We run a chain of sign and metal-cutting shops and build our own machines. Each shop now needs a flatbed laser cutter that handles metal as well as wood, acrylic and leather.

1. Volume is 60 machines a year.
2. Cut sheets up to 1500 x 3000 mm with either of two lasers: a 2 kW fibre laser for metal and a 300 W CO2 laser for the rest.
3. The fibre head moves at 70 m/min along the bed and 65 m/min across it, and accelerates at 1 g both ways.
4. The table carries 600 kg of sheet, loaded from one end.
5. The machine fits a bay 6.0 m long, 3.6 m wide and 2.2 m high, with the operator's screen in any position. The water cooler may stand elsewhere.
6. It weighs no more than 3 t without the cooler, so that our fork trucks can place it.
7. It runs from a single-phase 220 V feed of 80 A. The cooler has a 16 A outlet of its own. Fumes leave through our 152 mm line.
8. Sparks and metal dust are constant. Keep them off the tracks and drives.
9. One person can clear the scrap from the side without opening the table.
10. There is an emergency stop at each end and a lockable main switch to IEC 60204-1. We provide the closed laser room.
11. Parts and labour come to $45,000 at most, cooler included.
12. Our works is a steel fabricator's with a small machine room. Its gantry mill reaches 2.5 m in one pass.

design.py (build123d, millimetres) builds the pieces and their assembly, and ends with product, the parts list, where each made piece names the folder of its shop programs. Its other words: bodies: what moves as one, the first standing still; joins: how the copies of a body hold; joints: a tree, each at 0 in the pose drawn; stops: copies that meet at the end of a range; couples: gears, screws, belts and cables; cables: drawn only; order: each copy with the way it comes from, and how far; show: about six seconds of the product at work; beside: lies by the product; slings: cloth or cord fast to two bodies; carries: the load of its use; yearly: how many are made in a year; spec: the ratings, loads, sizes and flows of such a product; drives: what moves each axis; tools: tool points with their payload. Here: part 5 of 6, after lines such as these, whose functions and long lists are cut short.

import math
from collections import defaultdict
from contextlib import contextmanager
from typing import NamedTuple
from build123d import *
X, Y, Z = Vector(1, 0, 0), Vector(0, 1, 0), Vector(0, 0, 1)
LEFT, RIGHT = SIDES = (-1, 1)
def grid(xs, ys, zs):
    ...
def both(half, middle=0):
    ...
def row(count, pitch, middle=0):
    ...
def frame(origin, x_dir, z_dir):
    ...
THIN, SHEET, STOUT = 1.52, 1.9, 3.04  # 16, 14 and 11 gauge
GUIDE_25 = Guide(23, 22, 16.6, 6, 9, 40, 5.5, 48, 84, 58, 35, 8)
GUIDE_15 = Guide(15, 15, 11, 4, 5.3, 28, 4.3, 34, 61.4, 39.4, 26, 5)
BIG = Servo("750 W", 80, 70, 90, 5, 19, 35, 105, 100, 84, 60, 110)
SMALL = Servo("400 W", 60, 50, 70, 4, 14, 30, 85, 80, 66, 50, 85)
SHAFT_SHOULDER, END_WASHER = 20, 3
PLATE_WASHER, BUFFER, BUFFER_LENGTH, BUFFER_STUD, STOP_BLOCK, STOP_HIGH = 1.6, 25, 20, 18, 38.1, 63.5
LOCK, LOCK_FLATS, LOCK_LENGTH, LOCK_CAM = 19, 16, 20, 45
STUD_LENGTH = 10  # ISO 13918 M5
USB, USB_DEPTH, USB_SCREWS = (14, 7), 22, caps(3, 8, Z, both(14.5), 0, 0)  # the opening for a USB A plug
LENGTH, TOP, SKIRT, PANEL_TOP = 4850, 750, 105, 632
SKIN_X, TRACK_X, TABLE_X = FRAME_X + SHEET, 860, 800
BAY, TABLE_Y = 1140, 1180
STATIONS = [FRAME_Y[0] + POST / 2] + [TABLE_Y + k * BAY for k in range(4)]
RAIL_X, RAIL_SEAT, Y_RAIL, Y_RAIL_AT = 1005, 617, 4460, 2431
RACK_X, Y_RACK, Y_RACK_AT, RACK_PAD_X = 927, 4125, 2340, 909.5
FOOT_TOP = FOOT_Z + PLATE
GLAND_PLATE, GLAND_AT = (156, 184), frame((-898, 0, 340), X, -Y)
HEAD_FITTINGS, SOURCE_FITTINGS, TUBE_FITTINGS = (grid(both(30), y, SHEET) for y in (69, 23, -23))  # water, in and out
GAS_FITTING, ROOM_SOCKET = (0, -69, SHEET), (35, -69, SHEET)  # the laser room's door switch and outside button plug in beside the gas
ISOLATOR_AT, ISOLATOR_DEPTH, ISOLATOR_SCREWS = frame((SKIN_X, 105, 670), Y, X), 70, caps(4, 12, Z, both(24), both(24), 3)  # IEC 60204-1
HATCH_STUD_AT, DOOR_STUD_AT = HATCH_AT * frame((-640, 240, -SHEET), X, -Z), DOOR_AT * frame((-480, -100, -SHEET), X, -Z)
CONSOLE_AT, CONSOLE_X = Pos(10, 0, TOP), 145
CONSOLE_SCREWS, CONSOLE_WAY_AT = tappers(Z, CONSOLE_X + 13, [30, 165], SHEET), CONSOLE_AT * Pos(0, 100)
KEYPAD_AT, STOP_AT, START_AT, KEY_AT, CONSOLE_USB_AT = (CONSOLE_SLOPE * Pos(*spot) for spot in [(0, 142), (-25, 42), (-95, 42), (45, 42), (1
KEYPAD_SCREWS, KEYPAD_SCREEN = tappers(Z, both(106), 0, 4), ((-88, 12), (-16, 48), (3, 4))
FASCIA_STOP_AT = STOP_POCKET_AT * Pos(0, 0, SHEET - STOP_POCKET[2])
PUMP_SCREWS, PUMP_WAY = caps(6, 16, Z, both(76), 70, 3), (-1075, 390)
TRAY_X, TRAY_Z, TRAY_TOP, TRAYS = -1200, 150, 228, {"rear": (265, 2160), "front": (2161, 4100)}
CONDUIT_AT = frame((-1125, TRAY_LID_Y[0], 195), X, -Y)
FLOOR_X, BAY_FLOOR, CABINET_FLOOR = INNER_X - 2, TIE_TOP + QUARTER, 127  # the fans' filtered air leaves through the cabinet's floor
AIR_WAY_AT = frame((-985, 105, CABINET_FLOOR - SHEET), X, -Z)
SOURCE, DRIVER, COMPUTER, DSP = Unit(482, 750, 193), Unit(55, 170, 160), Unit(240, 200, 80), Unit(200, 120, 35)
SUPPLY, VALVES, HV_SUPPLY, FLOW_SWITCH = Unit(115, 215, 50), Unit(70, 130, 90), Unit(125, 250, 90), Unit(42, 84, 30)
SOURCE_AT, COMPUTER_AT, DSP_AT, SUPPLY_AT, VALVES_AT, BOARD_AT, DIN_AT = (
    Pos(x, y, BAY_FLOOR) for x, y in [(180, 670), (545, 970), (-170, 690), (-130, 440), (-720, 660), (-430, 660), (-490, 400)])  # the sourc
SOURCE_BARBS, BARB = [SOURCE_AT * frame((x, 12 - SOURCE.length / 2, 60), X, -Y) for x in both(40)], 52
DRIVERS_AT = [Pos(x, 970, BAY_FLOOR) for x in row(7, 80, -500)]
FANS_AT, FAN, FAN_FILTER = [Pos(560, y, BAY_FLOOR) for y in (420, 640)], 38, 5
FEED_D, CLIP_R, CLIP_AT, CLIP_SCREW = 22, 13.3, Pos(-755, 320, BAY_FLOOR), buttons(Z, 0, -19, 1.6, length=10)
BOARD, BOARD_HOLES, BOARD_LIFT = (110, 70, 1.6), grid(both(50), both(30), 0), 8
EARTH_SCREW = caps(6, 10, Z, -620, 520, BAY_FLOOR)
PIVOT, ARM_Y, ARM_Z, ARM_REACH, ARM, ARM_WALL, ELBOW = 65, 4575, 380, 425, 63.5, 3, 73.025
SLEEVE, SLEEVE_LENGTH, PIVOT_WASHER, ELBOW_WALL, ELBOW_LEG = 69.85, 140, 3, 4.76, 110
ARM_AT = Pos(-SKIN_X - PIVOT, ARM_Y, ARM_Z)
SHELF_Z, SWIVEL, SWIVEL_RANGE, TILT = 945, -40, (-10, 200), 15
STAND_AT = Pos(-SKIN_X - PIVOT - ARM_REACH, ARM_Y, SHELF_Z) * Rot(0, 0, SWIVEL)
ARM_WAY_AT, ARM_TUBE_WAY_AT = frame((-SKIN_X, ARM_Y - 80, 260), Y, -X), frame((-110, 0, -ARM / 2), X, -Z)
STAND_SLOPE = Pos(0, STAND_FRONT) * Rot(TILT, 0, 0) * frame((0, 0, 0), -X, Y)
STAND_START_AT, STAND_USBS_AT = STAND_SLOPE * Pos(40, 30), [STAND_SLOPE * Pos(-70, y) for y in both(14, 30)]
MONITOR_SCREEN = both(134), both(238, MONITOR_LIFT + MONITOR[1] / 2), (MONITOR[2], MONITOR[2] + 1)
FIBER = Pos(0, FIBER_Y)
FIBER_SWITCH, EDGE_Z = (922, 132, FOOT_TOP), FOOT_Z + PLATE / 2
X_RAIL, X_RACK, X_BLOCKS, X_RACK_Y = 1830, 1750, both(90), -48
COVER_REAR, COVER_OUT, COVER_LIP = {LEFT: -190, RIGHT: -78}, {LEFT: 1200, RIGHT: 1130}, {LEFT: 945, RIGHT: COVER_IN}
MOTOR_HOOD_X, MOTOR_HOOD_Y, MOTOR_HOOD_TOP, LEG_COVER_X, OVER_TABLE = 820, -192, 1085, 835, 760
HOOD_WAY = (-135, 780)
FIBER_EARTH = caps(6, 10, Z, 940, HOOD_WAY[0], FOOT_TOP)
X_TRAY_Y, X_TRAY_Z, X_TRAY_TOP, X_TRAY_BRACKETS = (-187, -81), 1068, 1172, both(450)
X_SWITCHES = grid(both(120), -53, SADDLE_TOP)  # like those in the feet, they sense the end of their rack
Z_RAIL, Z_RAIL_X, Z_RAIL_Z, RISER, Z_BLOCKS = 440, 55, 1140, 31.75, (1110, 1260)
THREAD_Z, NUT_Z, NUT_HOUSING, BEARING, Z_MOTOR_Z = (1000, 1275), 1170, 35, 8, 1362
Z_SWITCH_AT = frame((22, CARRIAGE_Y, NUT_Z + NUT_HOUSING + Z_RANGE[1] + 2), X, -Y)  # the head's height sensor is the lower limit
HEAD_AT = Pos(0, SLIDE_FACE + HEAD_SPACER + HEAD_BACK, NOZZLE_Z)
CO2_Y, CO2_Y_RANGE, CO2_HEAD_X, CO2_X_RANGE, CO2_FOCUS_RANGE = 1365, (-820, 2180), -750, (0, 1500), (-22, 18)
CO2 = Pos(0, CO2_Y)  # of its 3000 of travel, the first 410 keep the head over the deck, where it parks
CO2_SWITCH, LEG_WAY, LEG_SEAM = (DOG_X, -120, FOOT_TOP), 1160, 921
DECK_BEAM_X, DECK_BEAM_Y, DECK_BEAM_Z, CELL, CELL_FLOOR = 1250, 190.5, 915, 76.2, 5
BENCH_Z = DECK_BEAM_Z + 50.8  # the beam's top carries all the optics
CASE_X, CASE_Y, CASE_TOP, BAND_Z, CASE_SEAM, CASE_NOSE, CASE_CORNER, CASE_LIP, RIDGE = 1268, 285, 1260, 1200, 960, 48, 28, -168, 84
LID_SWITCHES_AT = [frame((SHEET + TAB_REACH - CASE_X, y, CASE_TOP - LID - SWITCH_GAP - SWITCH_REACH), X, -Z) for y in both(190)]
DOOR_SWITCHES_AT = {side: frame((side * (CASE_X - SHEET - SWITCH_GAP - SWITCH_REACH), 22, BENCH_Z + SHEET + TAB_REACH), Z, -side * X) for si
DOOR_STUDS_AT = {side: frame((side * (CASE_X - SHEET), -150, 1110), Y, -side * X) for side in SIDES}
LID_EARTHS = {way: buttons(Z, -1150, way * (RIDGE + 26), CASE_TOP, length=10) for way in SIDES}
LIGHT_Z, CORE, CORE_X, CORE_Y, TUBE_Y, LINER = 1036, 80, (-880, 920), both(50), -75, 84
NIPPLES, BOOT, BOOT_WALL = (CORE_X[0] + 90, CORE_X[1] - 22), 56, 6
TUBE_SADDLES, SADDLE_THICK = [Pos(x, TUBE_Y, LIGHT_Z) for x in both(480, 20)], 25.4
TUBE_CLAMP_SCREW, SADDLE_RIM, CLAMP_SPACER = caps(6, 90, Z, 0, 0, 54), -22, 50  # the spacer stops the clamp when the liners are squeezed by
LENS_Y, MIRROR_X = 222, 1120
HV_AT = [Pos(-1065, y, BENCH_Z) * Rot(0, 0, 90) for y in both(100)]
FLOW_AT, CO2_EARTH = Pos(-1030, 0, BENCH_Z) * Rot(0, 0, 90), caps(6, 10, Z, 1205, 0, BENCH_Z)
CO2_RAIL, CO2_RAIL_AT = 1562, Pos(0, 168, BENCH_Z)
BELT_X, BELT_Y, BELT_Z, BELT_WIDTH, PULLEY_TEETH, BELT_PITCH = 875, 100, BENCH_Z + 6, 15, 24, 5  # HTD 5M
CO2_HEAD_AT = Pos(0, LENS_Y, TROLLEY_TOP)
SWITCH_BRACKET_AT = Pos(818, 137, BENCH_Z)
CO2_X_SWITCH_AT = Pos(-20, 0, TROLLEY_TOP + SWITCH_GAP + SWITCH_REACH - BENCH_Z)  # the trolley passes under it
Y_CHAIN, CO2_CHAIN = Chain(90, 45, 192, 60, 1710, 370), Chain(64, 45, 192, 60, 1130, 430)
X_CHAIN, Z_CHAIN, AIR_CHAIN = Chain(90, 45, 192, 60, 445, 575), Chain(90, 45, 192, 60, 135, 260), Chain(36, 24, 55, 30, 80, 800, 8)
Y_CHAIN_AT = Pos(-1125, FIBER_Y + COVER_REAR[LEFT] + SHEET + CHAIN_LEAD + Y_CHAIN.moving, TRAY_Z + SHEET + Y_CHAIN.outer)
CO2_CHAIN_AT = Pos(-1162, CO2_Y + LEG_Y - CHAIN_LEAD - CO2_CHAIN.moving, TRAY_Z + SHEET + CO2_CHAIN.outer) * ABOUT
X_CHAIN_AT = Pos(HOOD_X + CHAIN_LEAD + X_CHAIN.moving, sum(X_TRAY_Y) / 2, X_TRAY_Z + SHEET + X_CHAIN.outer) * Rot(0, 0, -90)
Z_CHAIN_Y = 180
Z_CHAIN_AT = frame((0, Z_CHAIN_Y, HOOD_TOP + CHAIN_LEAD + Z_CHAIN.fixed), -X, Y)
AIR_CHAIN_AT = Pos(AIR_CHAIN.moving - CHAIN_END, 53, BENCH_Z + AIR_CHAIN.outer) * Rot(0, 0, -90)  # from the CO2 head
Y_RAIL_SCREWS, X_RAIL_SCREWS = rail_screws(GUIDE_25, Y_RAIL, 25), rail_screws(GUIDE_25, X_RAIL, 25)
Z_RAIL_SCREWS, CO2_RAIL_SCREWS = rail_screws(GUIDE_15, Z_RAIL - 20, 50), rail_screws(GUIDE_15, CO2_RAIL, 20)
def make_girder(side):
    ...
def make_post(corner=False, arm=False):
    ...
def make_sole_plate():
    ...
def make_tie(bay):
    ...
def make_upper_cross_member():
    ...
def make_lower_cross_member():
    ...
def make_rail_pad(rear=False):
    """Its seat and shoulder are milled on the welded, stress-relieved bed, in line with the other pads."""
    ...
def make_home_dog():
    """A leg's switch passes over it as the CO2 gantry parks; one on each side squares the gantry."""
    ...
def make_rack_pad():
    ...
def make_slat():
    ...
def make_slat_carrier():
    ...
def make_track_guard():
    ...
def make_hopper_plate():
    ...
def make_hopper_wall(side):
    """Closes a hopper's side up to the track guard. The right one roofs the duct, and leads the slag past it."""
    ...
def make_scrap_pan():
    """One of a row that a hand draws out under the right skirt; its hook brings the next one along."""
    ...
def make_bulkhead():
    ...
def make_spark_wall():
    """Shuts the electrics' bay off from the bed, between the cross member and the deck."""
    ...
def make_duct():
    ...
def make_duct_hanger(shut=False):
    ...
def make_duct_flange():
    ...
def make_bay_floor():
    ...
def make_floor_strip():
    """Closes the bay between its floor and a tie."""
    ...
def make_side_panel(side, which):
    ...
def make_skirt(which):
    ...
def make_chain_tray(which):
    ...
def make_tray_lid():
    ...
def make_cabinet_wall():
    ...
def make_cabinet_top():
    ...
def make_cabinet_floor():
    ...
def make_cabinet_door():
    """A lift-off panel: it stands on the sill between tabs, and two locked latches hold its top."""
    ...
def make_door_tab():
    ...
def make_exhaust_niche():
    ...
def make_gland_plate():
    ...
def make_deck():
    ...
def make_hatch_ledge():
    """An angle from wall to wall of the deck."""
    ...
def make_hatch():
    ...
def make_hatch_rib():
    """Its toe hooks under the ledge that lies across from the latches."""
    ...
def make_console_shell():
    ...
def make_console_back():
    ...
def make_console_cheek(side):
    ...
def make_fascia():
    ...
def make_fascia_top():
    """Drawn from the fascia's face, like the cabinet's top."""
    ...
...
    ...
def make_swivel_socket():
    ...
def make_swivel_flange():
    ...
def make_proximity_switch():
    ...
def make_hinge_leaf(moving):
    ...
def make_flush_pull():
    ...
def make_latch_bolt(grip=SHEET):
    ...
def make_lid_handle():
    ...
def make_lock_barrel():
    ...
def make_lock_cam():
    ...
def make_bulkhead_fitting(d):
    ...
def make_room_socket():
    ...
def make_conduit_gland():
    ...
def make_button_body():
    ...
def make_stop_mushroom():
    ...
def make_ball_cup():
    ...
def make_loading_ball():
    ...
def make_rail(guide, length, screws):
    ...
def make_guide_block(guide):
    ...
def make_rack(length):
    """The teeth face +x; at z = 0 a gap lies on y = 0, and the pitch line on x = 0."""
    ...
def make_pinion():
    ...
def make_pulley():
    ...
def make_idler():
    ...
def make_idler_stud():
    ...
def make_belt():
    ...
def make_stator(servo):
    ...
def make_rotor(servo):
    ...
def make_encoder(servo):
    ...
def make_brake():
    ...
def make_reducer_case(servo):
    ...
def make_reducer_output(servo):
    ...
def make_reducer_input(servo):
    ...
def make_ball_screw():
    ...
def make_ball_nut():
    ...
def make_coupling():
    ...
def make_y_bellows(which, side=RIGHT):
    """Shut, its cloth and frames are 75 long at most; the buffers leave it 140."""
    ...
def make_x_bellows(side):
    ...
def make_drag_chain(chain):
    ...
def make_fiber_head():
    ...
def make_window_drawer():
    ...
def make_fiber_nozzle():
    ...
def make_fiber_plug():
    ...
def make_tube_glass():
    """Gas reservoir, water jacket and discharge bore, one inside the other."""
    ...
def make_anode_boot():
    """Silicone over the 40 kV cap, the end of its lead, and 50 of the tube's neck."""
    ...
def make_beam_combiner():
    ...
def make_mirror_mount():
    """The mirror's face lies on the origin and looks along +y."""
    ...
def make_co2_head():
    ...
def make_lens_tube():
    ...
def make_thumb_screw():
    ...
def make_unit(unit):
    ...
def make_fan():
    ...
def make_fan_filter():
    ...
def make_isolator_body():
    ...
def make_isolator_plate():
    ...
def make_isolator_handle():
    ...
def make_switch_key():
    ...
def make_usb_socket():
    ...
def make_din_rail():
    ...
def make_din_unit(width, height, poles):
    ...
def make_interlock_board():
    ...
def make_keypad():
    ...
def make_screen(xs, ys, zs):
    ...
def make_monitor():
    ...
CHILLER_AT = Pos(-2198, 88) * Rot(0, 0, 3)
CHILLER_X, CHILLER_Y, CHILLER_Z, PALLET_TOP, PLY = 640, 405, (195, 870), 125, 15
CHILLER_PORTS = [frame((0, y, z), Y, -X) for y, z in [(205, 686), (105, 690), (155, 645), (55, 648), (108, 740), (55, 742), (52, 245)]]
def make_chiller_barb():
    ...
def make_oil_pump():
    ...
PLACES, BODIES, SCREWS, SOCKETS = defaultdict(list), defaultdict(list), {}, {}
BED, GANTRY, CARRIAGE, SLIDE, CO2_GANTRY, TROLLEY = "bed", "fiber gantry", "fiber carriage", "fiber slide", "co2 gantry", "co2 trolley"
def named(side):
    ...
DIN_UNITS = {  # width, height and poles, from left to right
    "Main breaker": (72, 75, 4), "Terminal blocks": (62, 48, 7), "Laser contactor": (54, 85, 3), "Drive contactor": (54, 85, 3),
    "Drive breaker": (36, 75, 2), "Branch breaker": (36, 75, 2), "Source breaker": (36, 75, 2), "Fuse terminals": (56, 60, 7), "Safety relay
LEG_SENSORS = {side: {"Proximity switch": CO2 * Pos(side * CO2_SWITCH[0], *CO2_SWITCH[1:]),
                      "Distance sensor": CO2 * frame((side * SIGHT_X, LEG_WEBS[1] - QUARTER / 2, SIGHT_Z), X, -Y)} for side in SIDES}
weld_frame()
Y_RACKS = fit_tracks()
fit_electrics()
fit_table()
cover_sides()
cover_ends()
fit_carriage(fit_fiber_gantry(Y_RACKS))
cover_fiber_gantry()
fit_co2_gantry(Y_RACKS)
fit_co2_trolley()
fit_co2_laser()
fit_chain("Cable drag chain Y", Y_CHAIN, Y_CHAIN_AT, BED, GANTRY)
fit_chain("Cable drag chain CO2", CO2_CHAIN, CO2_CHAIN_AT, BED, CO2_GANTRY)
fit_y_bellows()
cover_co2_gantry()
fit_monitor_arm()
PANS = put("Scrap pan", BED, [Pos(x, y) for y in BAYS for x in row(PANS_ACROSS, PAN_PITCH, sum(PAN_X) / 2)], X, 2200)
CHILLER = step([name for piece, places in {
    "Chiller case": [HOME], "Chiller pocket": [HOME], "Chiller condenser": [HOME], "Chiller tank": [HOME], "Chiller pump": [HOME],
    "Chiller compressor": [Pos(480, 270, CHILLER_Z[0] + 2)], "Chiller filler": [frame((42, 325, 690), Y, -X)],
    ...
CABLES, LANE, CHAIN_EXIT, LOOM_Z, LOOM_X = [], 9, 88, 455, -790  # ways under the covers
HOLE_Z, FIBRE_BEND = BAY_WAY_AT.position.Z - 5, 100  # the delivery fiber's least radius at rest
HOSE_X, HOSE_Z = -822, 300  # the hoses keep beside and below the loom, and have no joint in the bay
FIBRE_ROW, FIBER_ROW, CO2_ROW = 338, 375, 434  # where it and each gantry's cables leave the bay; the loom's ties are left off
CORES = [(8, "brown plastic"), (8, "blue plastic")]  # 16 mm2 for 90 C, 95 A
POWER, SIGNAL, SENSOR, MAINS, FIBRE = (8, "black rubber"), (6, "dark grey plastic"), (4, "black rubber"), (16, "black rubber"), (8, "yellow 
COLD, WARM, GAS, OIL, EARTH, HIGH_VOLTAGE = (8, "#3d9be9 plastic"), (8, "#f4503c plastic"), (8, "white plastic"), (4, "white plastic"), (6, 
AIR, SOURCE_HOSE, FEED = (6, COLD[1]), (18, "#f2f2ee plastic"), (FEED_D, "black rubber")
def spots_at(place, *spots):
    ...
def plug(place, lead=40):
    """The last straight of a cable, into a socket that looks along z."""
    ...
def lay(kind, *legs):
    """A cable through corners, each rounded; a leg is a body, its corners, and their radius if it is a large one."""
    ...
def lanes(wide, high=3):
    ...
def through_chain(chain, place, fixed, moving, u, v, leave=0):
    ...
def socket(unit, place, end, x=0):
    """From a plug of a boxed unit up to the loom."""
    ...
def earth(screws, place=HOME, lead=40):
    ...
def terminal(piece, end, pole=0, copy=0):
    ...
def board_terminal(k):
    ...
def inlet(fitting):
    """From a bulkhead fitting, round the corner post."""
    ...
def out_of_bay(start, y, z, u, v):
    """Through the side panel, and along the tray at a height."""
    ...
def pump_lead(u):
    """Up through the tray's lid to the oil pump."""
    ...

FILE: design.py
def wire_bay():
    breaker, rail, drives, lasers, relay, room = "Main breaker", "Terminal blocks", "Drive contactor", "Laser contactor", "Safety relay", "Room relay"
    servos, branch, source, fuses = "Drive breaker", "Branch breaker", "Source breaker", "Fuse terminals"
    low_volts = [terminal(fuses, 1, k) for k in range(7)]
    fans = [spots_at(fan, (0, -60, FAN / 2), (0, -80, FAN / 2), (0, -80, LOOM_Z - BAY_FLOOR)) for fan in FANS_AT]
    users = [socket(COMPUTER, COMPUTER_AT, 1), socket(DSP, DSP_AT, -1, 36), board_terminal(0), terminal(relay, 1), *fans]
    links = [(POWER, terminal(branch, 1, copy=1), socket(SUPPLY, SUPPLY_AT, -1)), (POWER, socket(SUPPLY, SUPPLY_AT, 1), terminal(fuses, -1)),
             (MAINS, terminal(source, 1), socket(SOURCE, SOURCE_AT, -1)), (SIGNAL, socket(COMPUTER, COMPUTER_AT, 1, 10), socket(DSP, DSP_AT, 1, 30)),
             (SENSOR, terminal(relay, 1, 1), terminal(drives, -1, 2)), (SENSOR, terminal(room, 1, 1), terminal(lasers, -1, 2)),
             (SIGNAL, socket(COMPUTER, COMPUTER_AT, 1, 20), socket(SOURCE, SOURCE_AT, 1, -20)), (SENSOR, socket(COMPUTER, COMPUTER_AT, -1, 40), socket(VALVES, VALVES_AT, 1)),
             (SENSOR, socket(DRIVER, DRIVERS_AT[3], -1, 14), board_terminal(1)), (SENSOR, board_terminal(4), socket(SOURCE, SOURCE_AT, 1, -35)),
             (SENSOR, board_terminal(5), socket(DSP, DSP_AT, -1, 42)), (SENSOR, board_terminal(3), terminal(room, 1)),
             (SENSOR, terminal(relay, 1), socket(COMPUTER, COMPUTER_AT, -1, -40)), (SENSOR, terminal(relay, 1), socket(DSP, DSP_AT, 1, -30)),
             (GAS, inlet(GAS_FITTING), socket(VALVES, VALVES_AT, -1, -12)),
             (SENSOR, terminal(relay, 1, 1), terminal(room, -1)), (SENSOR, terminal(relay, -1), terminal(room, -1, 1)),
             (SIGNAL, [*inlet(ROOM_SOCKET), (HOSE_X, 290, 427)], terminal(relay, -1))]
    for start, end, copy in [(breaker, rail, 0), (rail, drives, 0), (rail, lasers, 0), (lasers, source, 0), (drives, servos, 0), (drives, servos, 1), (lasers, branch, 0), (rail, branch, 1)]:
        links += [(core, terminal(start, 1, pole), terminal(end, -1, pole, copy)) for pole, core in enumerate(CORES)]
    links += [(SENSOR, start, end) for start, end in zip(low_volts, users)]
    for k, driver in enumerate(DRIVERS_AT):
        master = socket(COMPUTER, COMPUTER_AT, 1, -LANE * (k + 1)) if k < 4 else socket(DSP, DSP_AT, 1, LANE * (k - 5))
        links += [(POWER, terminal(servos, 1, copy=k // 4), socket(DRIVER, driver, 1, -8)), (SIGNAL, master, socket(DRIVER, driver, 1, 8))]
    for kind, start, end in links:
        lay(kind, (BED, start + end[::-1]))
    lay(EARTH, (BED, terminal(rail, 1, 6) + earth(EARTH_SCREW, lead=200)))
    for stud in (HATCH_STUD_AT, DOOR_STUD_AT):
        lay(EARTH, (BED, earth(EARTH_SCREW, lead=200)[::-1] + plug(stud * Pos(0, 0, STUD_LENGTH), 60)))
    for fitting, barb, y in zip(SOURCE_FITTINGS, SOURCE_BARBS, (128, 105)):
        start, end, low = spots_at(GLAND_AT * Pos(fitting), (0, 0, -16))[0], spots_at(barb, (0, 0, BARB))[0], CABINET_FLOOR + SOURCE_HOSE[0] / 2
        lay(SOURCE_HOSE, (BED, [start, (start.X, y, start.Z), (start.X, y, low), (end.X, y, low), (end.X, y, end.Z), end]))
    x, y, _ = AIR_WAY_AT.position  # the shop's compressed air comes up from the floor
    lay(COLD, (BED, [(-1255, 113, 4), (-1150, 88, 4), (x, y, 20), (x, y, 240), (HOSE_X, y - 25, 240), (HOSE_X, 290, HOSE_Z + 10), *socket(VALVES, VALVES_AT, -1, 12)[::-1]]))
    gland = CONDUIT_AT.position
    lay((50, "black rubber"), (BED, [(gland.X, -700, 25), (gland.X, -400, 88), (gland.X, 40, 148), gland - 60 * Y, gland - 12 * Y], 320))
    x, y, z = CLIP_AT.position + CLIP_R * Z
    line, load = spots_at(ISOLATOR_AT, *grid(20, both(15), -SHEET - ISOLATOR_DEPTH))
    over, onto = (Vector(p) - 2 * Y for p in terminal(breaker, -1)[::-1])
    lay(FEED, (BED, [gland - 12 * Y - 8 * Z, (gland.X, y, z), (x + 185, y, z), (x + 185, y, 400), (x + 185, line.Y, 400), (x + 185, line.Y, line.Z), line], 3.2 * FEED_D))
    lay(FEED, (BED, [load, (over.X, load.Y, load.Z), (over.X, load.Y, over.Z), over, onto], 3.2 * FEED_D))
    lay(EARTH, (BED, [terminal(breaker, -1)[0] + 70 * Z, *plug(Pos(terminal(rail, -1, 6)[0]), 90)]))  # the feed's earth core
    lay(SENSOR, (BED, [*out_of_bay(low_volts[-1], PUMP_WAY[1], 0, 0, 0)[:-2], *pump_lead(-3)]))
    hole = spots_at(CONSOLE_WAY_AT, (0, 0, 30), (0, 0, LOOM_Z - TOP))
    for k, (kind, place, depth, end) in enumerate([(SENSOR, START_AT, 42, terminal(relay, -1)), (SENSOR, STOP_AT, 42, terminal(relay, -1, 1)),
                                                   (SIGNAL, KEYPAD_AT, 22, socket(DSP, DSP_AT, -1, 27)), (SENSOR, KEY_AT, 42, board_terminal(3)),
                                                   (SENSOR, CONSOLE_USB_AT, SHEET + USB_DEPTH, socket(DSP, DSP_AT, 1, 40))]):
        lay(kind, (BED, [*spots_at(CONSOLE_AT * place, (0, 0, -depth), (0, 0, -depth - 25)), *(p + (k - 2) * 5.5 * X for p in hole), *end[::-1]]))

    def through_girder(start, x):
        return [*start, (x + 300, 80, LOOM_Z), (x, 80, LOOM_Z), (x, LENGTH - 55, LOOM_Z)]

    lay(SENSOR, (BED, through_girder(terminal(relay, -1, 1), -970) + spots_at(FASCIA_STOP_AT, (0, 0, -80), (0, 0, -42))))
    slope, corner = STAND_AT * STAND_SLOPE, ARM_AT * Pos(-ARM_REACH, 0)
    for kind, start, u, end in [(SIGNAL, socket(COMPUTER, COMPUTER_AT, 1, 35), -3, (0, 160, 0)), (SENSOR, terminal(relay, -1), 3, (40, 30, -42))]:
        (_, y, z), x = ARM_WAY_AT.position + u * Y, ARM_TUBE_WAY_AT.position.X
        lay(kind, (BED, [*through_girder(start, u - 920), (LOOM_X, LENGTH - 55, z), (LOOM_X, y, z), (-SKIN_X - 60, y, z)]),
            ("monitor arm", spots_at(ARM_AT, (x, u, z - ARM_Z), (x, u, 0)) + spots_at(corner, (0, u, 0), (0, u, SHELF_Z - ARM_Z + 20))),
            ("monitor swivel", spots_at(slope * Pos(end), (0, 0, -40), (0, 0, 0))))
    for at in STAND_USBS_AT:
        lay(SENSOR, ("monitor swivel", spots_at(STAND_AT * at, (0, 0, -SHEET - USB_DEPTH), (0, 0, -45)) + spots_at(slope, (0, 155, -45), (0, 155, 0))))

def wire_fiber_gantry():
    outer, *others = lanes(7)
    free = iter(others)
    tray_y, hood_z = sum(X_TRAY_Y) / 2, X_CHAIN_AT.position.Z + X_CHAIN.radius

    def to_gantry(start):
        u, v = next(free)
        tray = out_of_bay(start, FIBER_ROW, TRAY_Z + 16, u, v)
        legs = [(BED, [*tray, (tray[-1][0], CO2_CHAIN_AT.position.Y + CO2_CHAIN.fixed + 10, tray[-1][2])]), *through_chain(Y_CHAIN, Y_CHAIN_AT, BED, GANTRY, -u, v, CHAIN_EXIT - v)]
        return legs + [(GANTRY, [legs[-1][1][0] + 110 * Z])], u, v

    def to_carriage(start):
        legs, u, v = to_gantry(start)
        legs.append((GANTRY, spots_at(FIBER, (Y_CHAIN_AT.position.X - v, tray_y - u, hood_z - 2 * X_CHAIN.radius + v))))
        return legs + through_chain(X_CHAIN, FIBER * X_CHAIN_AT, GANTRY, CARRIAGE, u, v)[:-1], u, v

    def drive(k):
        return [(POWER, socket(DRIVER, DRIVERS_AT[k], -1, -8)), (SIGNAL, socket(DRIVER, DRIVERS_AT[k], -1, 4))]

    inputs = (socket(COMPUTER, COMPUTER_AT, -1, x) for x in row(6, LANE))
    for k, side in enumerate(SIDES):
        switch = FIBER * Pos(side * FIBER_SWITCH[0], FIBER_SWITCH[1], FOOT_TOP + 25)
        for (kind, start), end, a in zip([*drive(k), (SENSOR, next(inputs))], [*SOCKETS[f"fiber y {named(side)} rotor"], switch], row(3, LANE)):
            x, y, z, last = MOTOR_HOOD_X + 35, HOOD_WAY[0] + a, HOOD_WAY[1] + side * LANE / 2, plug(end, 60)
            way = [(Y_CHAIN_AT.position.X, y, z), (-x, y, z)] + [(-x, y, X_TRAY_Z - 9), (x, y, X_TRAY_Z - 9)] * (side == RIGHT)
            way += [(side * x, y, last[0].Z)] * (side == RIGHT or kind != SENSOR) + [(side * x, FIBER_SWITCH[1], z)] * (kind == SENSOR)
            lay(kind, *to_gantry(start)[0], (GANTRY, spots_at(FIBER, *way) + last))
    ends = [*SOCKETS["fiber x rotor"], *SOCKETS["fiber z screw"], *(FIBER * place * Pos(0, 0, 25) for place in (*map(Pos, X_SWITCHES), Z_SWITCH_AT))]
    starts = [*drive(2), *drive(3), (SENSOR, board_terminal(2)), *((SENSOR, next(inputs)) for _ in range(3))]
    for (kind, start), end, x in zip(starts, ends, (94, 90, 55, 64, 72, -100, 100, 48)):
        legs, u, v = to_carriage(start)
        last = plug(end)
        turn = [(x, 45, hood_z - v)] if abs(last[0].X) < 40 else [(x, -60, hood_z - 50)]
        lay(kind, *legs, (CARRIAGE, spots_at(FIBER, (x, tray_y - u, hood_z - v), *turn) + last))
    head = FIBER * HEAD_AT
    for kind, start, end in [(SIGNAL, next(inputs), frame((20, 43, 250), X, Y)), (GAS, socket(VALVES, VALVES_AT, 1, -14), frame((0, 28, 80), X, Y)),
                             (COLD, inlet(HEAD_FITTINGS[0]), Pos(-30, 30, 285)), (WARM, inlet(HEAD_FITTINGS[1]), Pos(30, 30, 285))]:
        legs, u, v = to_carriage(start)
        legs.append((CARRIAGE, spots_at(FIBER, (-u, tray_y - u, hood_z - v), (-u, Z_CHAIN_Y - Z_CHAIN.radius + v, hood_z - v))))
        lay(kind, *legs, *through_chain(Z_CHAIN, FIBER * Z_CHAIN_AT, CARRIAGE, SLIDE, u, v, -20), (SLIDE, plug(head * end)))
    (u, v), start = outer, socket(SOURCE, SOURCE_AT, 1)[0]  # the delivery fiber takes the outer lane, with a radius of 201
    y_run, x_run, z_run = (through_chain(Y_CHAIN, Y_CHAIN_AT, BED, GANTRY, -u, v, 60), through_chain(X_CHAIN, FIBER * X_CHAIN_AT, GANTRY, CARRIAGE, u, v, -50),
                           through_chain(Z_CHAIN, FIBER * Z_CHAIN_AT, CARRIAGE, SLIDE, -u, v, -20))
    high, entry = start.Z + FIBRE_BEND + 10, y_run[0][1][0]
    legs = [(BED, [start, (start.X, start.Y, high), (-500, FIBRE_ROW, high), (-500, FIBRE_ROW, HOLE_Z), (entry.X, FIBRE_ROW, HOLE_Z), (entry.X, 900, entry.Z)]), *y_run[1:],
            (GANTRY, spots_at(FIBER, (12 - COVER_OUT[LEFT], tray_y - u, x_run[0][1][0].Z))), *x_run[1:],
            (CARRIAGE, spots_at(FIBER, (u, Z_CHAIN_Y - Z_CHAIN.radius, hood_z - 14))), *z_run[1:], (SLIDE, plug(head * Pos(0, 0, 362), 45))]
    lay(FIBRE, *((*leg, FIBRE_BEND) for leg in legs))
    x, (y, z) = Y_CHAIN_AT.position.X, HOOD_WAY
    lay(EARTH, *to_gantry(terminal("Terminal blocks", 1, 5))[0], (GANTRY, spots_at(FIBER, (x, y, z + 12)) + earth(FIBER_EARTH.on(LEFT), FIBER, z + 6 - FOOT_TOP)))
    outlet, (u, v) = pump_lead(3), next(free)  # the oil line feeds every block and pinion; only its first branch is drawn
    legs = through_chain(Y_CHAIN, Y_CHAIN_AT, BED, GANTRY, -u, v, CHAIN_EXIT - v)
    lay(OIL, (BED, [*outlet[::-1], (outlet[0][0], CO2_CHAIN_AT.position.Y + CO2_CHAIN.fixed + 10, TRAY_Z + 35)]), *legs,
        (GANTRY, [legs[-1][1][0] + 110 * Z, *spots_at(FIBER, (x, y, z - 13), (-RAIL_X, y, z - 13), (-RAIL_X, y, FOOT_TOP))]))


def wire_co2_gantry():
    body, free, gaps, risers = CO2_GANTRY, iter(lanes(6)), iter(lanes(5, 2)), iter(lanes(4))
    over, cell = BENCH_Z + 150, DECK_BEAM_Z + 23

    def to_leg(kind, start):
        u, v = next(gaps if kind == SENSOR else free)
        tray, turn = out_of_bay(start, CO2_ROW, TRAY_Z + 45, u, v), CO2_CHAIN_AT.position.Y + CO2_CHAIN.fixed + 62
        legs = through_chain(CO2_CHAIN, CO2_CHAIN_AT, BED, body, u, v, CHAIN_EXIT - v)
        entry = legs[0][1][0]
        return [(BED, [*tray, (tray[-1][0], turn, tray[-1][2]), (entry.X, turn, entry.Z)]), *legs[1:], (body, [legs[-1][1][0] + 170 * Z])]

    def to_case(kind, start, *way):
        """Up through the beam's left cable way."""
        u, v = next(risers)
        lay(kind, *to_leg(kind, start), (body, [*spots_at(CO2, (u - LEG_WAY, v, DECK_BEAM_Z - 50), (u - LEG_WAY, v, over + v)), *way]))

    def to_right(kind, start, v, z, *way):
        """Along the beam's middle cell, and out of its right cable way to a height."""
        lay(kind, *to_leg(kind, start), (body, [*spots_at(CO2, (-LEG_WAY, v, DECK_BEAM_Z - 50), (-LEG_WAY, v, cell), (LEG_WAY, v, cell), (LEG_WAY, v, z)), *way]))

    def drive(k):
        return [(POWER, socket(DRIVER, DRIVERS_AT[k], -1, -8)), (SIGNAL, socket(DRIVER, DRIVERS_AT[k], -1, 4))]

    inputs, relay = (socket(DSP, DSP_AT, -1, x) for x in row(7, LANE, -LANE)), terminal("Safety relay", -1, 1)
    for k, side in enumerate(SIDES):
        starts = [*drive(4 + k), (SENSOR, next(inputs)), (SENSOR, next(inputs) if side == LEFT else relay)]
        ends = [*SOCKETS[f"co2 y {named(side)} rotor"], *(at * Pos(0, 0, 25) for at in LEG_SENSORS[side].values())]
        for (kind, start), end, a in zip(starts, ends, (-LANE, 0, LANE, -15)):
            last = plug(end)
            near = Vector(side * (LEG_WAY - 110), last[0].Y, last[0].Z)
            if side == LEFT:
                lay(kind, *to_leg(kind, start), (body, [near, *last]))
            else:
                to_right(kind, start, a, DECK_BEAM_Z - 50, near, *last)
    for (kind, start), end in zip(drive(6), SOCKETS["co2 x rotor"]):
        to_case(kind, start, *plug(end))
    to_right(SENSOR, next(inputs), 15, over, *plug(CO2 * SWITCH_BRACKET_AT * CO2_X_SWITCH_AT * Pos(0, 0, 25)))
    cores = [CO2 * Pos(0, TUBE_Y + y, LIGHT_Z) for y in CORE_Y]
    nipples = [[plug(core * Pos(x, 0, CORE / 2)) for x in NIPPLES] for core in cores]
    for k, (supply, core) in enumerate(zip([CO2 * place for place in HV_AT], cores)):
        to_case(POWER, terminal("Branch breaker", 1), *socket(HV_SUPPLY, supply, 1, -15)[::-1])
        to_case(SENSOR, next(inputs), *socket(HV_SUPPLY, supply, 1, 15)[::-1])
        lay(SENSOR, (body, socket(FLOW_SWITCH, CO2 * FLOW_AT, -1, 10 * SIDES[k]) + socket(HV_SUPPLY, supply, 1, 35)[::-1]))
        lay(HIGH_VOLTAGE, (body, socket(HV_SUPPLY, supply, -1) + plug(core * Pos(CORE_X[0] + 10, 0, BOOT / 2), 55)))
        lay(SENSOR, (body, socket(HV_SUPPLY, supply, -1, -30) + spots_at(core, (CORE_X[0] + 100, -20, 80), (CORE_X[1] - 150, -20, 80)) + plug(core * Pos(CORE_X[1] - 100, 0, CORE / 2))))
    to_case(COLD, inlet(TUBE_FITTINGS[0]), *nipples[0][0])
    lay(COLD, (body, nipples[0][1][::-1] + nipples[1][1]))
    lay(WARM, (body, nipples[1][0][::-1] + socket(FLOW_SWITCH, CO2 * FLOW_AT, -1)[::-1]))
    to_case(WARM, inlet(TUBE_FITTINGS[1]), *socket(FLOW_SWITCH, CO2 * FLOW_AT, 1)[::-1])
    rear, front = (plug(CO2 * at * Pos(0, 0, 25), 60) for at in LID_SWITCHES_AT)
    left, right = (plug(CO2 * at * Pos(0, 0, 25), 25) for at in DOOR_SWITCHES_AT.values())
    to_case(SENSOR, relay, *rear)
    lay(SENSOR, (body, rear[::-1] + front))
    lay(SENSOR, (body, [*front[::-1], (left[0].X, left[0].Y, front[0].Z), *left]))
    lay(SENSOR, (body, [*left[::-1], *((end[0].X, end[0].Y, CASE_TOP - 10) for end in (left, right)), *right]))
    to_case(SENSOR, next(inputs), *socket(FLOW_SWITCH, CO2 * FLOW_AT, 1, 10)[::-1])
    to_case(EARTH, terminal("Terminal blocks", 1, 4), *earth(CO2_EARTH.on(LEFT), CO2, 150))
    for lid, screws in zip(("rear lid", "front lid"), LID_EARTHS.values()):
        at = CO2 * frame(screws.spots[0], X, -Z)
        lay(EARTH, (body, earth(CO2_EARTH.on(LEFT), CO2, 190)[::-1] + spots_at(at, (-60, 0, 150))), (lid, plug(at * Pos(0, 0, screws.length), 140)))
    for side, stud in DOOR_STUDS_AT.items():
        lay(EARTH, (body, earth(CO2_EARTH.on(side), CO2, 138)[::-1]), (f"{named(side)} end door", plug(CO2 * stud * Pos(0, 0, STUD_LENGTH), 50)))
    trolley, (u, v) = CO2 * Pos(CO2_HEAD_X, 0), next(risers)
    low = BENCH_Z + AIR_CHAIN.height / 2
    lay(AIR, *to_leg(AIR, socket(VALVES, VALVES_AT, 1, 14)),
        (body, spots_at(CO2, (u - LEG_WAY, v, DECK_BEAM_Z - 50), (u - LEG_WAY, v, low + 50), (-BELT_X - 85, v, low + 50), (-BELT_X, v, low), (-BELT_X + 70, v, low), (-BELT_X + 170, AIR_CHAIN_AT.position.Y, low))),
        *through_chain(AIR_CHAIN, trolley * AIR_CHAIN_AT, body, TROLLEY, 0, 0, -40),
        (TROLLEY, spots_at(trolley, (-60, LENS_Y, low + 2 * AIR_CHAIN.radius))), ("co2 lens tube", plug(trolley * CO2_HEAD_AT * frame((-30, 0, -193), Y, -X), 30)))


def coil_hoses():
    """The chiller's hoses and leads lie coiled on its lid."""
    lid = CHILLER_Z[1]

    def coil(x, y, radius, z, turns, rise, spread, start, lean=0):
        steps = [(k / 6, math.radians(start + 60 * k)) for k in range(round(6 * turns) + 1)]
        rings = [((radius + spread * math.sin(2.4 * t)) / math.cos(math.pi / 6), a, t) for t, a in steps]
        return [(x + r * math.cos(a), y + r * math.sin(a), lid + z + rise * t + lean * r * math.sin(a)) for r, a, t in rings], radius

    def lay_coil(kind, lead, ring, tail=()):
        lay(kind, (BED, spots_at(CHILLER_AT, *lead), 70), (BED, spots_at(CHILLER_AT, *ring[0]), ring[1]), (BED, spots_at(CHILLER_AT, *tail), 70))

    ports = [tuple(port.position) for port in CHILLER_PORTS[4:6]]
    leads = [[(-12, y, z), (-60, y, z), (-40, y - 30, lid + 30)] for _, y, z in ports]
    lay_coil((16, "#f2f2ee plastic"), [], coil(300, 235, 250, 9, 3.85, 6, 14, -30), [(700, -40, lid + 25)])
    lay_coil((10, "black rubber"), leads[1], coil(270, 225, 195, 22, 6, 9, 14, -90))
    lay_coil((7, "black rubber"), leads[0], coil(280, 235, 172, 12, 6.85, 11, 10, -90), [(280, -30, lid + 45), (372, -25, lid - 135)])
    lay_coil((11, WARM[1]), [(-25, 100, lid - 125), (-95, 120, lid - 60), (-50, 90, lid + 70)], coil(215, 215, 166, 98, 6, 9, 10, -120, 0.1))
    lay_coil((11, COLD[1]), [], coil(215, 205, 180, 118, 7, 6, 16, 200, 0), [(-30, 250, lid + 185)])
    lay((14, "chrome"), (BED, spots_at(CHILLER_AT, (372, -25, lid - 135), (390, -24, lid - 170))))  # the signal lead's plug
    for y in (36, 380):  # the coils' ties
        lay((3, "white plastic"), (BED, spots_at(CHILLER_AT * Pos(222, y, lid + 128), *((0, u, v) for u, v in ((0, 48), (30, 48), (30, -52), (-30, -52), (-30, 48), (-2, 50)))), 25))


wire_bay()
wire_fiber_gantry()
wire_co2_gantry()
coil_hoses()


def placed(piece, shape):
    return [place * shape for place in PLACES[piece]]


if __name__ == "__main__":
    assembly = Compound(children=[
        *placed("Pleated bellows front", make_y_bellows("front")),  # Pleated bellows front
        *placed("Pleated bellows front left", make_y_bellows("front", LEFT)),  # Pleated bellows front left
        *placed("Pleated bellows middle", make_y_bellows("middle")),  # Pleated bellows middle
        *placed("Pleated bellows rear", make_y_bellows("rear")),  # Pleated bellows rear
        *placed("Pleated bellows stowed", make_y_bellows("stowed", LEFT)),  # Pleated bellows stowed
        *placed("Pleated bellows beam left", make_x_bellows(LEFT)),  # Pleated bellows beam left
        *placed("Pleated bellows beam right", make_x_bellows(RIGHT)),  # Pleated bellows beam right
        *placed("Cable drag chain Y", make_drag_chain(Y_CHAIN)),  # Cable drag chain Y
        *placed("Cable drag chain CO2", make_drag_chain(CO2_CHAIN)),  # Cable drag chain CO2
        *placed("Cable drag chain X", make_drag_chain(X_CHAIN)),  # Cable drag chain X
        *placed("Cable drag chain Z", make_drag_chain(Z_CHAIN)),  # Cable drag chain Z
        *placed("Cable drag chain air", make_drag_chain(AIR_CHAIN)),  # Cable drag chain air
        *placed("Sole plate", make_sole_plate()),  # Sole plate
        *placed("Post", make_post()),  # Post
        *placed("Corner post", make_post(corner=True)),  # Corner post
        *placed("Arm post", make_post(corner=True, arm=True)),  # Arm post
        *placed("Lower cross member", make_lower_cross_member()),  # Lower cross member
        *placed("Upper cross member", make_upper_cross_member()),  # Upper cross member
        *placed("Rear tie", make_tie(STATIONS[1] - STATIONS[0])),  # Rear tie
        *placed("Tie", make_tie(BAY)),  # Tie
        *placed("Girder left", make_girder(LEFT)),  # Girder left
        *placed("Girder right", make_girder(RIGHT)),  # Girder right
        *placed("Rail pad", make_rail_pad()),  # Rail pad
        *placed("Rail pad rear", make_rail_pad(rear=True)),  # Rail pad rear
        *placed("Rack pad", make_rack_pad()),  # Rack pad
        *placed("Duct", make_duct()),  # Duct
        *placed("Duct hanger", make_duct_hanger()),  # Duct hanger
        *placed("Duct cap", make_duct_hanger(shut=True)),  # Duct cap
        *placed("Duct flange", make_duct_flange()),  # Duct flange
        *placed("Floor strip", make_floor_strip()),  # Floor strip
        *placed("Bay floor", make_bay_floor()),  # Bay floor
        *placed("Bulkhead", make_bulkhead()),  # Bulkhead
        *placed("Hopper plate", make_hopper_plate()),  # Hopper plate
        *placed("Hopper wall left", make_hopper_wall(LEFT)),  # Hopper wall left
        *placed("Hopper wall right", make_hopper_wall(RIGHT)),  # Hopper wall right
        *placed("Spark wall", make_spark_wall()),  # Spark wall
        *placed("Slat carrier", make_slat_carrier()),  # Slat carrier
        *placed("Track guard", make_track_guard()),  # Track guard
        *placed("Slat", make_slat()),  # Slat
        *placed("Scrap pan", make_scrap_pan()),  # Scrap pan
        *placed("Deck", make_deck()),  # Deck
        *placed("Hatch ledge", make_hatch_ledge()),  # Hatch ledge
        *placed("Hatch", make_hatch()),  # Hatch
        *placed("Hatch rib", make_hatch_rib()),  # Hatch rib
        *placed("Side panel left rear", make_side_panel(LEFT, "rear")),  # Side panel left rear
        *placed("Side panel left front", make_side_panel(LEFT, "front")),  # Side panel left front
        *placed("Side panel right rear", make_side_panel(RIGHT, "rear")),  # Side panel right rear
        *placed("Side panel right front", make_side_panel(RIGHT, "front")),  # Side panel right front
        *placed("Skirt rear", make_skirt("rear")),  # Skirt rear
        *placed("Skirt front", make_skirt("front")),  # Skirt front
        *placed("Chain tray rear", make_chain_tray("rear")),  # Chain tray rear
        *placed("Chain tray front", make_chain_tray("front")),  # Chain tray front
        *placed("Tray lid", make_tray_lid()),  # Tray lid
        *placed("Cabinet wall", make_cabinet_wall()),  # Cabinet wall
        *placed("Cabinet top", make_cabinet_top()),  # Cabinet top
        *placed("Cabinet floor", make_cabinet_floor()),  # Cabinet floor
        *placed("Cabinet door", make_cabinet_door()),  # Cabinet door
        *placed("Exhaust niche", make_exhaust_niche()),  # Exhaust niche
        *placed("Gland plate", make_gland_plate()),  # Gland plate
        *placed("Console shell", make_console_shell()),  # Console shell
        *placed("Console back", make_console_back()),  # Console back
        *placed("Console cheek left", make_console_cheek(LEFT)),  # Console cheek left
        *placed("Console cheek right", make_console_cheek(RIGHT)),  # Console cheek right
        *placed("Fascia", make_fascia()),  # Fascia
        *placed("Fascia top", make_fascia_top()),  # Fascia top
        *placed("Fascia rib", make_fascia_rib()),  # Fascia rib
        *placed("Stop pocket", make_stop_pocket()),  # Stop pocket
        *placed("Chain bracket", make_chain_bracket()),  # Chain bracket
        *placed("Arm clevis", make_arm_clevis()),  # Arm clevis
        *placed("Pivot block", make_pivot_block()),  # Pivot block
        *placed("Arm stop", make_arm_stop()),  # Arm stop
        *placed("Arm tube", make_arm_tube()),  # Arm tube
        *placed("Elbow half", make_elbow_half()),  # Elbow half
        *placed("Monitor post", make_monitor_post()),  # Monitor post
        *placed("Keyboard shelf", make_keyboard_shelf()),  # Keyboard shelf
        *placed("Monitor stand", make_monitor_stand()),  # Monitor stand
        *placed("Stand cheek", make_stand_cheek()),  # Stand cheek
        *placed("Stand back", make_stand_back()),  # Stand back
        *placed("Drive plate 750 W", make_drive_plate(BIG)),  # Drive plate 750 W
        *placed("Drive plate 400 W", make_drive_plate(SMALL)),  # Drive plate 400 W
        *placed("Home dog", make_home_dog()),  # Home dog
        *placed("Stop block", make_stop_block()),  # Stop block
        *placed("Track stop", make_track_stop()),  # Track stop
        *placed("Weld block", make_weld_block()),  # Weld block
        *placed("Door tab", make_door_tab()),  # Door tab
        *placed("Switch tab", make_switch_tab()),  # Switch tab
        *placed("Jack block", make_jack_block()),  # Jack block
        *placed("Fiber foot", make_fiber_foot(RIGHT)),  # Fiber foot
        *placed("Fiber foot left", make_fiber_foot(LEFT)),  # Fiber foot left
        *placed("Seat tube", make_seat_tube()),  # Seat tube
        *placed("Seat gusset", make_seat_gusset()),  # Seat gusset
        *placed("Seat cap", make_seat_cap()),  # Seat cap
        *placed("Fiber beam", make_fiber_beam()),  # Fiber beam
        *placed("Beam tray", make_beam_tray()),  # Beam tray
        *placed("Tray bracket", make_tray_bracket()),  # Tray bracket
        *placed("Beam end plate left", make_beam_end_plate(LEFT)),  # Beam end plate left
        *placed("Beam end plate right", make_beam_end_plate(RIGHT)),  # Beam end plate right
        *placed("End cover left", make_end_cover(LEFT)),  # End cover left
        *placed("End cover right", make_end_cover(RIGHT)),  # End cover right
        *placed("End cheek left", make_end_cheek(LEFT)),  # End cheek left
        *placed("End cheek right", make_end_cheek(RIGHT)),  # End cheek right
        *placed("End cheek lipped", make_end_cheek(LEFT, lipped=True)),  # End cheek lipped
        *placed("Seat cover left", make_seat_cover(LEFT)),  # Seat cover left
        *placed("Seat cover right", make_seat_cover(RIGHT)),  # Seat cover right
        *placed("Spark plate", make_spark_plate()),  # Spark plate
        *placed("Motor hood left", make_motor_hood(LEFT)),  # Motor hood left
        *placed("Motor hood right", make_motor_hood(RIGHT)),  # Motor hood right
        *placed("Saddle", make_saddle()),  # Saddle
        *placed("Carriage plate", make_carriage_plate()),  # Carriage plate
        *placed("Motor mount", make_motor_mount()),  # Motor mount
        *placed("Rail riser", make_rail_riser()),  # Rail riser
        *placed("Upper housing", make_upper_housing()),  # Upper housing
        *placed("Lower housing", make_lower_housing()),  # Lower housing
        *placed("Bearing cap", make_bearing_cap()),  # Bearing cap
        *placed("Bearing spacer", make_bearing_spacer()),  # Bearing spacer
        *placed("Nut housing", make_nut_housing()),  # Nut housing
        *placed("Slide plate", make_slide_plate()),  # Slide plate
        *placed("Head spacer", make_head_spacer()),  # Head spacer
        *placed("Slide arm", make_slide_arm()),  # Slide arm
        *placed("Hood shell", make_hood_shell()),  # Hood shell
        *placed("Hood step", make_hood_step()),  # Hood step
        *placed("Hood side left", make_hood_side(LEFT)),  # Hood side left
        *placed("Hood side right", make_hood_side(RIGHT)),  # Hood side right
        *placed("Head cover", make_head_cover()),  # Head cover
        *placed("Cover grip", make_cover_grip()),  # Cover grip
        *placed("Hood cover", make_hood_cover()),  # Hood cover
        *placed("Motor cover", make_motor_cover()),  # Motor cover
        *placed("Leg foot", make_leg_foot(RIGHT)),  # Leg foot
        *placed("Leg foot left", make_leg_foot(LEFT)),  # Leg foot left
        *placed("Leg web", make_leg_web()),  # Leg web
        *placed("Leg bar", make_leg_bar()),  # Leg bar
        *placed("Leg cover", make_leg_cover()),  # Leg cover
        *placed("Leg plate", make_leg_plate()),  # Leg plate
        *placed("Buffer post", make_buffer_post()),  # Buffer post
        *placed("CO2 beam", make_co2_beam()),  # CO2 beam
        *placed("Belt spacer", make_belt_spacer()),  # Belt spacer
        *placed("Belt clamp", make_belt_clamp()),  # Belt clamp
        *placed("Belt grip", make_belt_grip()),  # Belt grip
        *placed("Trolley plate", make_trolley_plate()),  # Trolley plate
        *placed("Trolley arm", make_trolley_arm()),  # Trolley arm
        *placed("Switch bracket", make_switch_bracket()),  # Switch bracket
        *placed("Tube saddle", make_tube_saddle()),  # Tube saddle
        *placed("Tube clamp", make_tube_clamp()),  # Tube clamp
        *placed("Case rear panel", make_case_rear_panel()),  # Case rear panel
        *placed("Case window", make_case_window()),  # Case window
        *placed("Case corner left", make_case_corner(LEFT)),  # Case corner left
        *placed("Case corner right", make_case_corner(RIGHT)),  # Case corner right
        *placed("Case end wall left", make_case_end_wall(LEFT)),  # Case end wall left
        *placed("Case end wall right", make_case_end_wall(RIGHT)),  # Case end wall right
        *placed("Case end door", make_case_end_door()),  # Case end door
        *placed("Case ridge", make_case_ridge()),  # Case ridge
        *placed("Case rear lid", make_case_rear_lid()),  # Case rear lid
        *placed("Case front lid", make_case_front_lid()),  # Case front lid
        *placed("Interlock board", make_interlock_board()),  # Interlock board
        *placed("Levelling foot", make_levelling_foot()),  # Levelling foot
        *placed("Nut M16", make_nut(16, 24, 14.8)),  # Nut M16
        *placed("Pivot nut", make_nut(16, 24, 14.8)),  # Pivot nut
        *placed("Thin nut M16", make_nut(16, 24, 8)),  # Thin nut M16
        *placed("Pivot washer", make_ring(16.5, 66, PIVOT_WASHER)),  # Pivot washer
        *placed("Y rail", make_rail(GUIDE_25, Y_RAIL, Y_RAIL_SCREWS)),  # Y rail
        *placed("X rail", make_rail(GUIDE_25, X_RAIL, X_RAIL_SCREWS)),  # X rail
        *placed("Z rail", make_rail(GUIDE_15, Z_RAIL, Z_RAIL_SCREWS)),  # Z rail
        *placed("CO2 rail", make_rail(GUIDE_15, CO2_RAIL, CO2_RAIL_SCREWS)),  # CO2 rail
        *placed("Guide block 25", make_guide_block(GUIDE_25)),  # Guide block 25
        *placed("Guide block 15", make_guide_block(GUIDE_15)),  # Guide block 15
        *placed("Y rack", make_rack(Y_RACK)),  # Y rack
        *placed("X rack", make_rack(X_RACK)),  # X rack
        *placed("Pinion", make_pinion()),  # Pinion
        *placed("Pulley", make_pulley()),  # Pulley
        *placed("Idler", make_idler()),  # Idler
        *placed("Idler stud", make_idler_stud()),  # Idler stud
        *placed("Timing belt", make_belt()),  # Timing belt
        *placed("Servo 750 W stator", make_stator(BIG)),  # Servo 750 W stator
        *placed("Servo 750 W rotor", make_rotor(BIG)),  # Servo 750 W rotor
        *placed("Servo 750 W encoder", make_encoder(BIG)),  # Servo 750 W encoder
        *placed("Servo 400 W stator", make_stator(SMALL)),  # Servo 400 W stator
        *placed("Servo 400 W rotor", make_rotor(SMALL)),  # Servo 400 W rotor
        *placed("Servo 400 W encoder", make_encoder(SMALL)),  # Servo 400 W encoder
        *placed("Braked servo stator", make_stator(SMALL)),  # Braked servo stator
        *placed("Braked servo rotor", make_rotor(SMALL)),  # Braked servo rotor
        *placed("Braked servo encoder", make_encoder(SMALL)),  # Braked servo encoder
        *placed("Braked servo brake", make_brake()),  # Braked servo brake
        *placed("Reducer 5 to 1 case", make_reducer_case(BIG)),  # Reducer 5 to 1 case
        *placed("Reducer 5 to 1 output", make_reducer_output(BIG)),  # Reducer 5 to 1 output
        *placed("Reducer 5 to 1 input", make_reducer_input(BIG)),  # Reducer 5 to 1 input
        *placed("Reducer 10 to 1 case", make_reducer_case(SMALL)),  # Reducer 10 to 1 case
        *placed("Reducer 10 to 1 output", make_reducer_output(SMALL)),  # Reducer 10 to 1 output
        *placed("Reducer 10 to 1 input", make_reducer_input(SMALL)),  # Reducer 10 to 1 input
        *placed("Reducer 3 to 1 case", make_reducer_case(SMALL)),  # Reducer 3 to 1 case
        *placed("Reducer 3 to 1 output", make_reducer_output(SMALL)),  # Reducer 3 to 1 output
        *placed("Reducer 3 to 1 input", make_reducer_input(SMALL)),  # Reducer 3 to 1 input
        *placed("Ball screw", make_ball_screw()),  # Ball screw
        *placed("Ball nut", make_ball_nut()),  # Ball nut
        *placed("Bearing 7001 inner ring", make_ring(12, 17.1, BEARING)),  # Bearing 7001 inner ring
        *placed("Bearing 7001 outer ring", make_ring(17.2, 28, BEARING)),  # Bearing 7001 outer ring
        *placed("Bearing 6000 inner ring", make_ring(10, 15.1, BEARING)),  # Bearing 6000 inner ring
        *placed("Bearing 6000 outer ring", make_ring(15.2, 26, BEARING)),  # Bearing 6000 outer ring
        *placed("Lock nut", make_nut(12, 19, 8)),  # Lock nut
        *placed("Coupling", make_coupling()),  # Coupling
        *placed("Buffer", make_buffer()),  # Buffer
        *placed("Proximity switch", make_proximity_switch()),  # Proximity switch
        *placed("Hinge fixed leaf", make_hinge_leaf(moving=False)),  # Hinge fixed leaf
        *placed("Hinge moving leaf", make_hinge_leaf(moving=True)),  # Hinge moving leaf
        *placed("Flush pull", make_flush_pull()),  # Flush pull
        *placed("Latch bolt", make_latch_bolt()),  # Latch bolt
        *placed("Lid handle", make_lid_handle()),  # Lid handle
        *placed("Hatch pull", make_flush_pull()),  # Hatch pull
        *placed("Hatch bolt", make_latch_bolt(SHEET + STOUT)),  # Hatch bolt
        *placed("Lock barrel", make_lock_barrel()),  # Lock barrel
        *placed("Lock cam", make_lock_cam()),  # Lock cam
        *placed("Barrel nut", make_nut(LOCK, 22, 3)),  # Barrel nut
        *placed("Pot magnet", make_pot_magnet()),  # Pot magnet
        *placed("Swivel socket", make_swivel_socket()),  # Swivel socket
        *placed("Swivel flange", make_swivel_flange()),  # Swivel flange
        *placed("Edge trim", make_edge_trim()),  # Edge trim
        *placed("Cable clip", make_cable_clip()),  # Cable clip
        *placed("Grommet 20", make_grommet(20, 15, 25, SHEET)),  # Grommet 20
        *placed("Grommet 40", make_grommet(40, 32, 48, SHEET)),  # Grommet 40
        *placed("Tube grommet", make_grommet(20, 15, 23, ARM_WALL)),  # Tube grommet
        *placed("Nylon nut M5", make_nylon_nut()),  # Nylon nut M5
        *placed("Earth nut", make_earth_nut()),  # Earth nut
        *placed("Earth stud", make_earth_stud()),  # Earth stud
        *placed("Earth lug", make_ring(5.3, 10, 1)),  # Earth lug
        *placed("Thin nut M6", make_nut(6, 10, 3)),  # Thin nut M6
        *placed("Plate washer", make_ring(6.4, 18, PLATE_WASHER)),  # Plate washer
        *placed("End washer", make_ring(5.5, 24, END_WASHER)),  # End washer
        *placed("Dowel 5x12", make_dowel(5, 12)),  # Dowel 5x12
        *placed("Dowel 8x24", make_dowel(8, 24)),  # Dowel 8x24
        *placed("Clamp spacer", make_ring(6.4, 12, CLAMP_SPACER)),  # Clamp spacer
        *placed("Distance sensor", make_proximity_switch()),  # Distance sensor
        *placed("Guard switch", make_proximity_switch()),  # Guard switch
        *placed("Flow switch", make_unit(FLOW_SWITCH)),  # Flow switch
        *placed("Source barb", make_chiller_barb()),  # Source barb

        *placed("Bulkhead fitting", make_bulkhead_fitting(16)),  # Bulkhead fitting
        *placed("Room socket", make_room_socket()),  # Room socket
        *placed("Hose fitting", make_bulkhead_fitting(20)),  # Hose fitting
        *placed("Hose fitting nut", make_nut(20, 27, 8)),  # Hose fitting nut
        *placed("Conduit gland", make_conduit_gland()),  # Conduit gland
        *placed("Gland nut", make_nut(50, 60, 8)),  # Gland nut
        *placed("Stop button body", make_button_body()),  # Stop button body
        *placed("Stop button head", make_stop_mushroom()),  # Stop button head
        *placed("Start button body", make_button_body()),  # Start button body
        *placed("Start button head", make_disc(23, (11, 14))),  # Start button head
        *placed("Button nut", make_nut(22, 27, 6)),  # Button nut
        *placed("Ball cup", make_ball_cup()),  # Ball cup
        *placed("Loading ball", make_loading_ball()),  # Loading ball
        *placed("Fiber head", make_fiber_head()),  # Fiber head
        *placed("Focus lens cell", make_ring(30, 44, 20)),  # Focus lens cell
        *placed("Focus lens", make_disc(30, (182, 188))),  # Focus lens
        *placed("Collimating lens", make_disc(30, (280, 286))),  # Collimating lens
        *placed("Ceramic ring", make_ring(11, 28, 15)),  # Ceramic ring
        *placed("Window drawer", make_window_drawer()),  # Window drawer
        *placed("Protective window", make_disc(28, (109, 113))),  # Protective window
        *placed("Fiber nozzle", make_fiber_nozzle()),  # Fiber nozzle
        *placed("Fiber plug", make_fiber_plug()),  # Fiber plug
        *placed("Tube glass", make_tube_glass()),  # Tube glass
        *placed("Tube cap", make_disc(BOOT - 2 * BOOT_WALL, (CORE_X[0], CORE_X[0] + 20))),  # Tube cap
        *placed("Anode boot", make_anode_boot()),  # Anode boot
        *placed("Tube liner", make_ring(CORE + 0.05, LINER, SADDLE_THICK)),  # Tube liner
        *placed("Beam combiner", make_beam_combiner()),  # Beam combiner
        *placed("Mirror mount", make_mirror_mount()),  # Mirror mount
        *placed("Mirror", make_disc(25, (-3, 0))),  # Mirror
        *placed("Head mirror", make_disc(25, (-3, 0))),  # Head mirror
        *placed("CO2 head", make_co2_head()),  # CO2 head
        *placed("Lens tube", make_lens_tube()),  # Lens tube
        *placed("CO2 lens", make_disc(20, (-171, -168))),  # CO2 lens
        *placed("Lens thumb screw", make_thumb_screw()),  # Lens thumb screw
        *placed("High-voltage supply", make_unit(HV_SUPPLY)),  # High-voltage supply
        *placed("Fiber source", make_unit(SOURCE)),  # Fiber source
        *placed("Servo driver", make_unit(DRIVER)),  # Servo driver
        *placed("Computer", make_unit(COMPUTER)),  # Computer
        *placed("CO2 controller", make_unit(DSP)),  # CO2 controller
        *placed("Power supply", make_unit(SUPPLY)),  # Power supply
        *placed("Gas valves", make_unit(VALVES)),  # Gas valves
        *placed("Fan", make_fan()),  # Fan
        *placed("Fan filter", make_fan_filter()),  # Fan filter
        *placed("Isolator body", make_isolator_body()),  # Isolator body
        *placed("Isolator plate", make_isolator_plate()),  # Isolator plate
        *placed("Isolator handle", make_isolator_handle()),  # Isolator handle
        *placed("Key switch body", make_button_body()),  # Key switch body
        *placed("Key switch head", make_switch_key()),  # Key switch head
        *placed("USB socket", make_usb_socket()),  # USB socket
        *placed("DIN rail", make_din_rail()),  # DIN rail
        *placed("Terminal blocks", make_din_unit(*DIN_UNITS["Terminal blocks"])),  # Terminal blocks
        *placed("Main breaker", make_din_unit(*DIN_UNITS["Main breaker"])),  # Main breaker
        *placed("Drive breaker", make_din_unit(*DIN_UNITS["Drive breaker"])),  # Drive breaker
        *placed("Branch breaker", make_din_unit(*DIN_UNITS["Branch breaker"])),  # Branch breaker
        *placed("Source breaker", make_din_unit(*DIN_UNITS["Source breaker"])),  # Source breaker
        *placed("Fuse terminals", make_din_unit(*DIN_UNITS["Fuse terminals"])),  # Fuse terminals
        *placed("Drive contactor", make_din_unit(*DIN_UNITS["Drive contactor"])),  # Drive contactor
        *placed("Laser contactor", make_din_unit(*DIN_UNITS["Laser contactor"])),  # Laser contactor
        *placed("Safety relay", make_din_unit(*DIN_UNITS["Safety relay"])),  # Safety relay
        *placed("Room relay", make_din_unit(*DIN_UNITS["Room relay"])),  # Room relay
        *placed("Board spacer", make_ring(3.2, 6, BOARD_LIFT)),  # Board spacer
        *placed("Keypad", make_keypad()),  # Keypad
        *placed("Keypad screen", make_screen(*KEYPAD_SCREEN)),  # Keypad screen
        *placed("Monitor", make_monitor()),  # Monitor
        *placed("Monitor screen", make_screen(*MONITOR_SCREEN)),  # Monitor screen
        *placed("Oil pump", make_oil_pump()),  # Oil pump
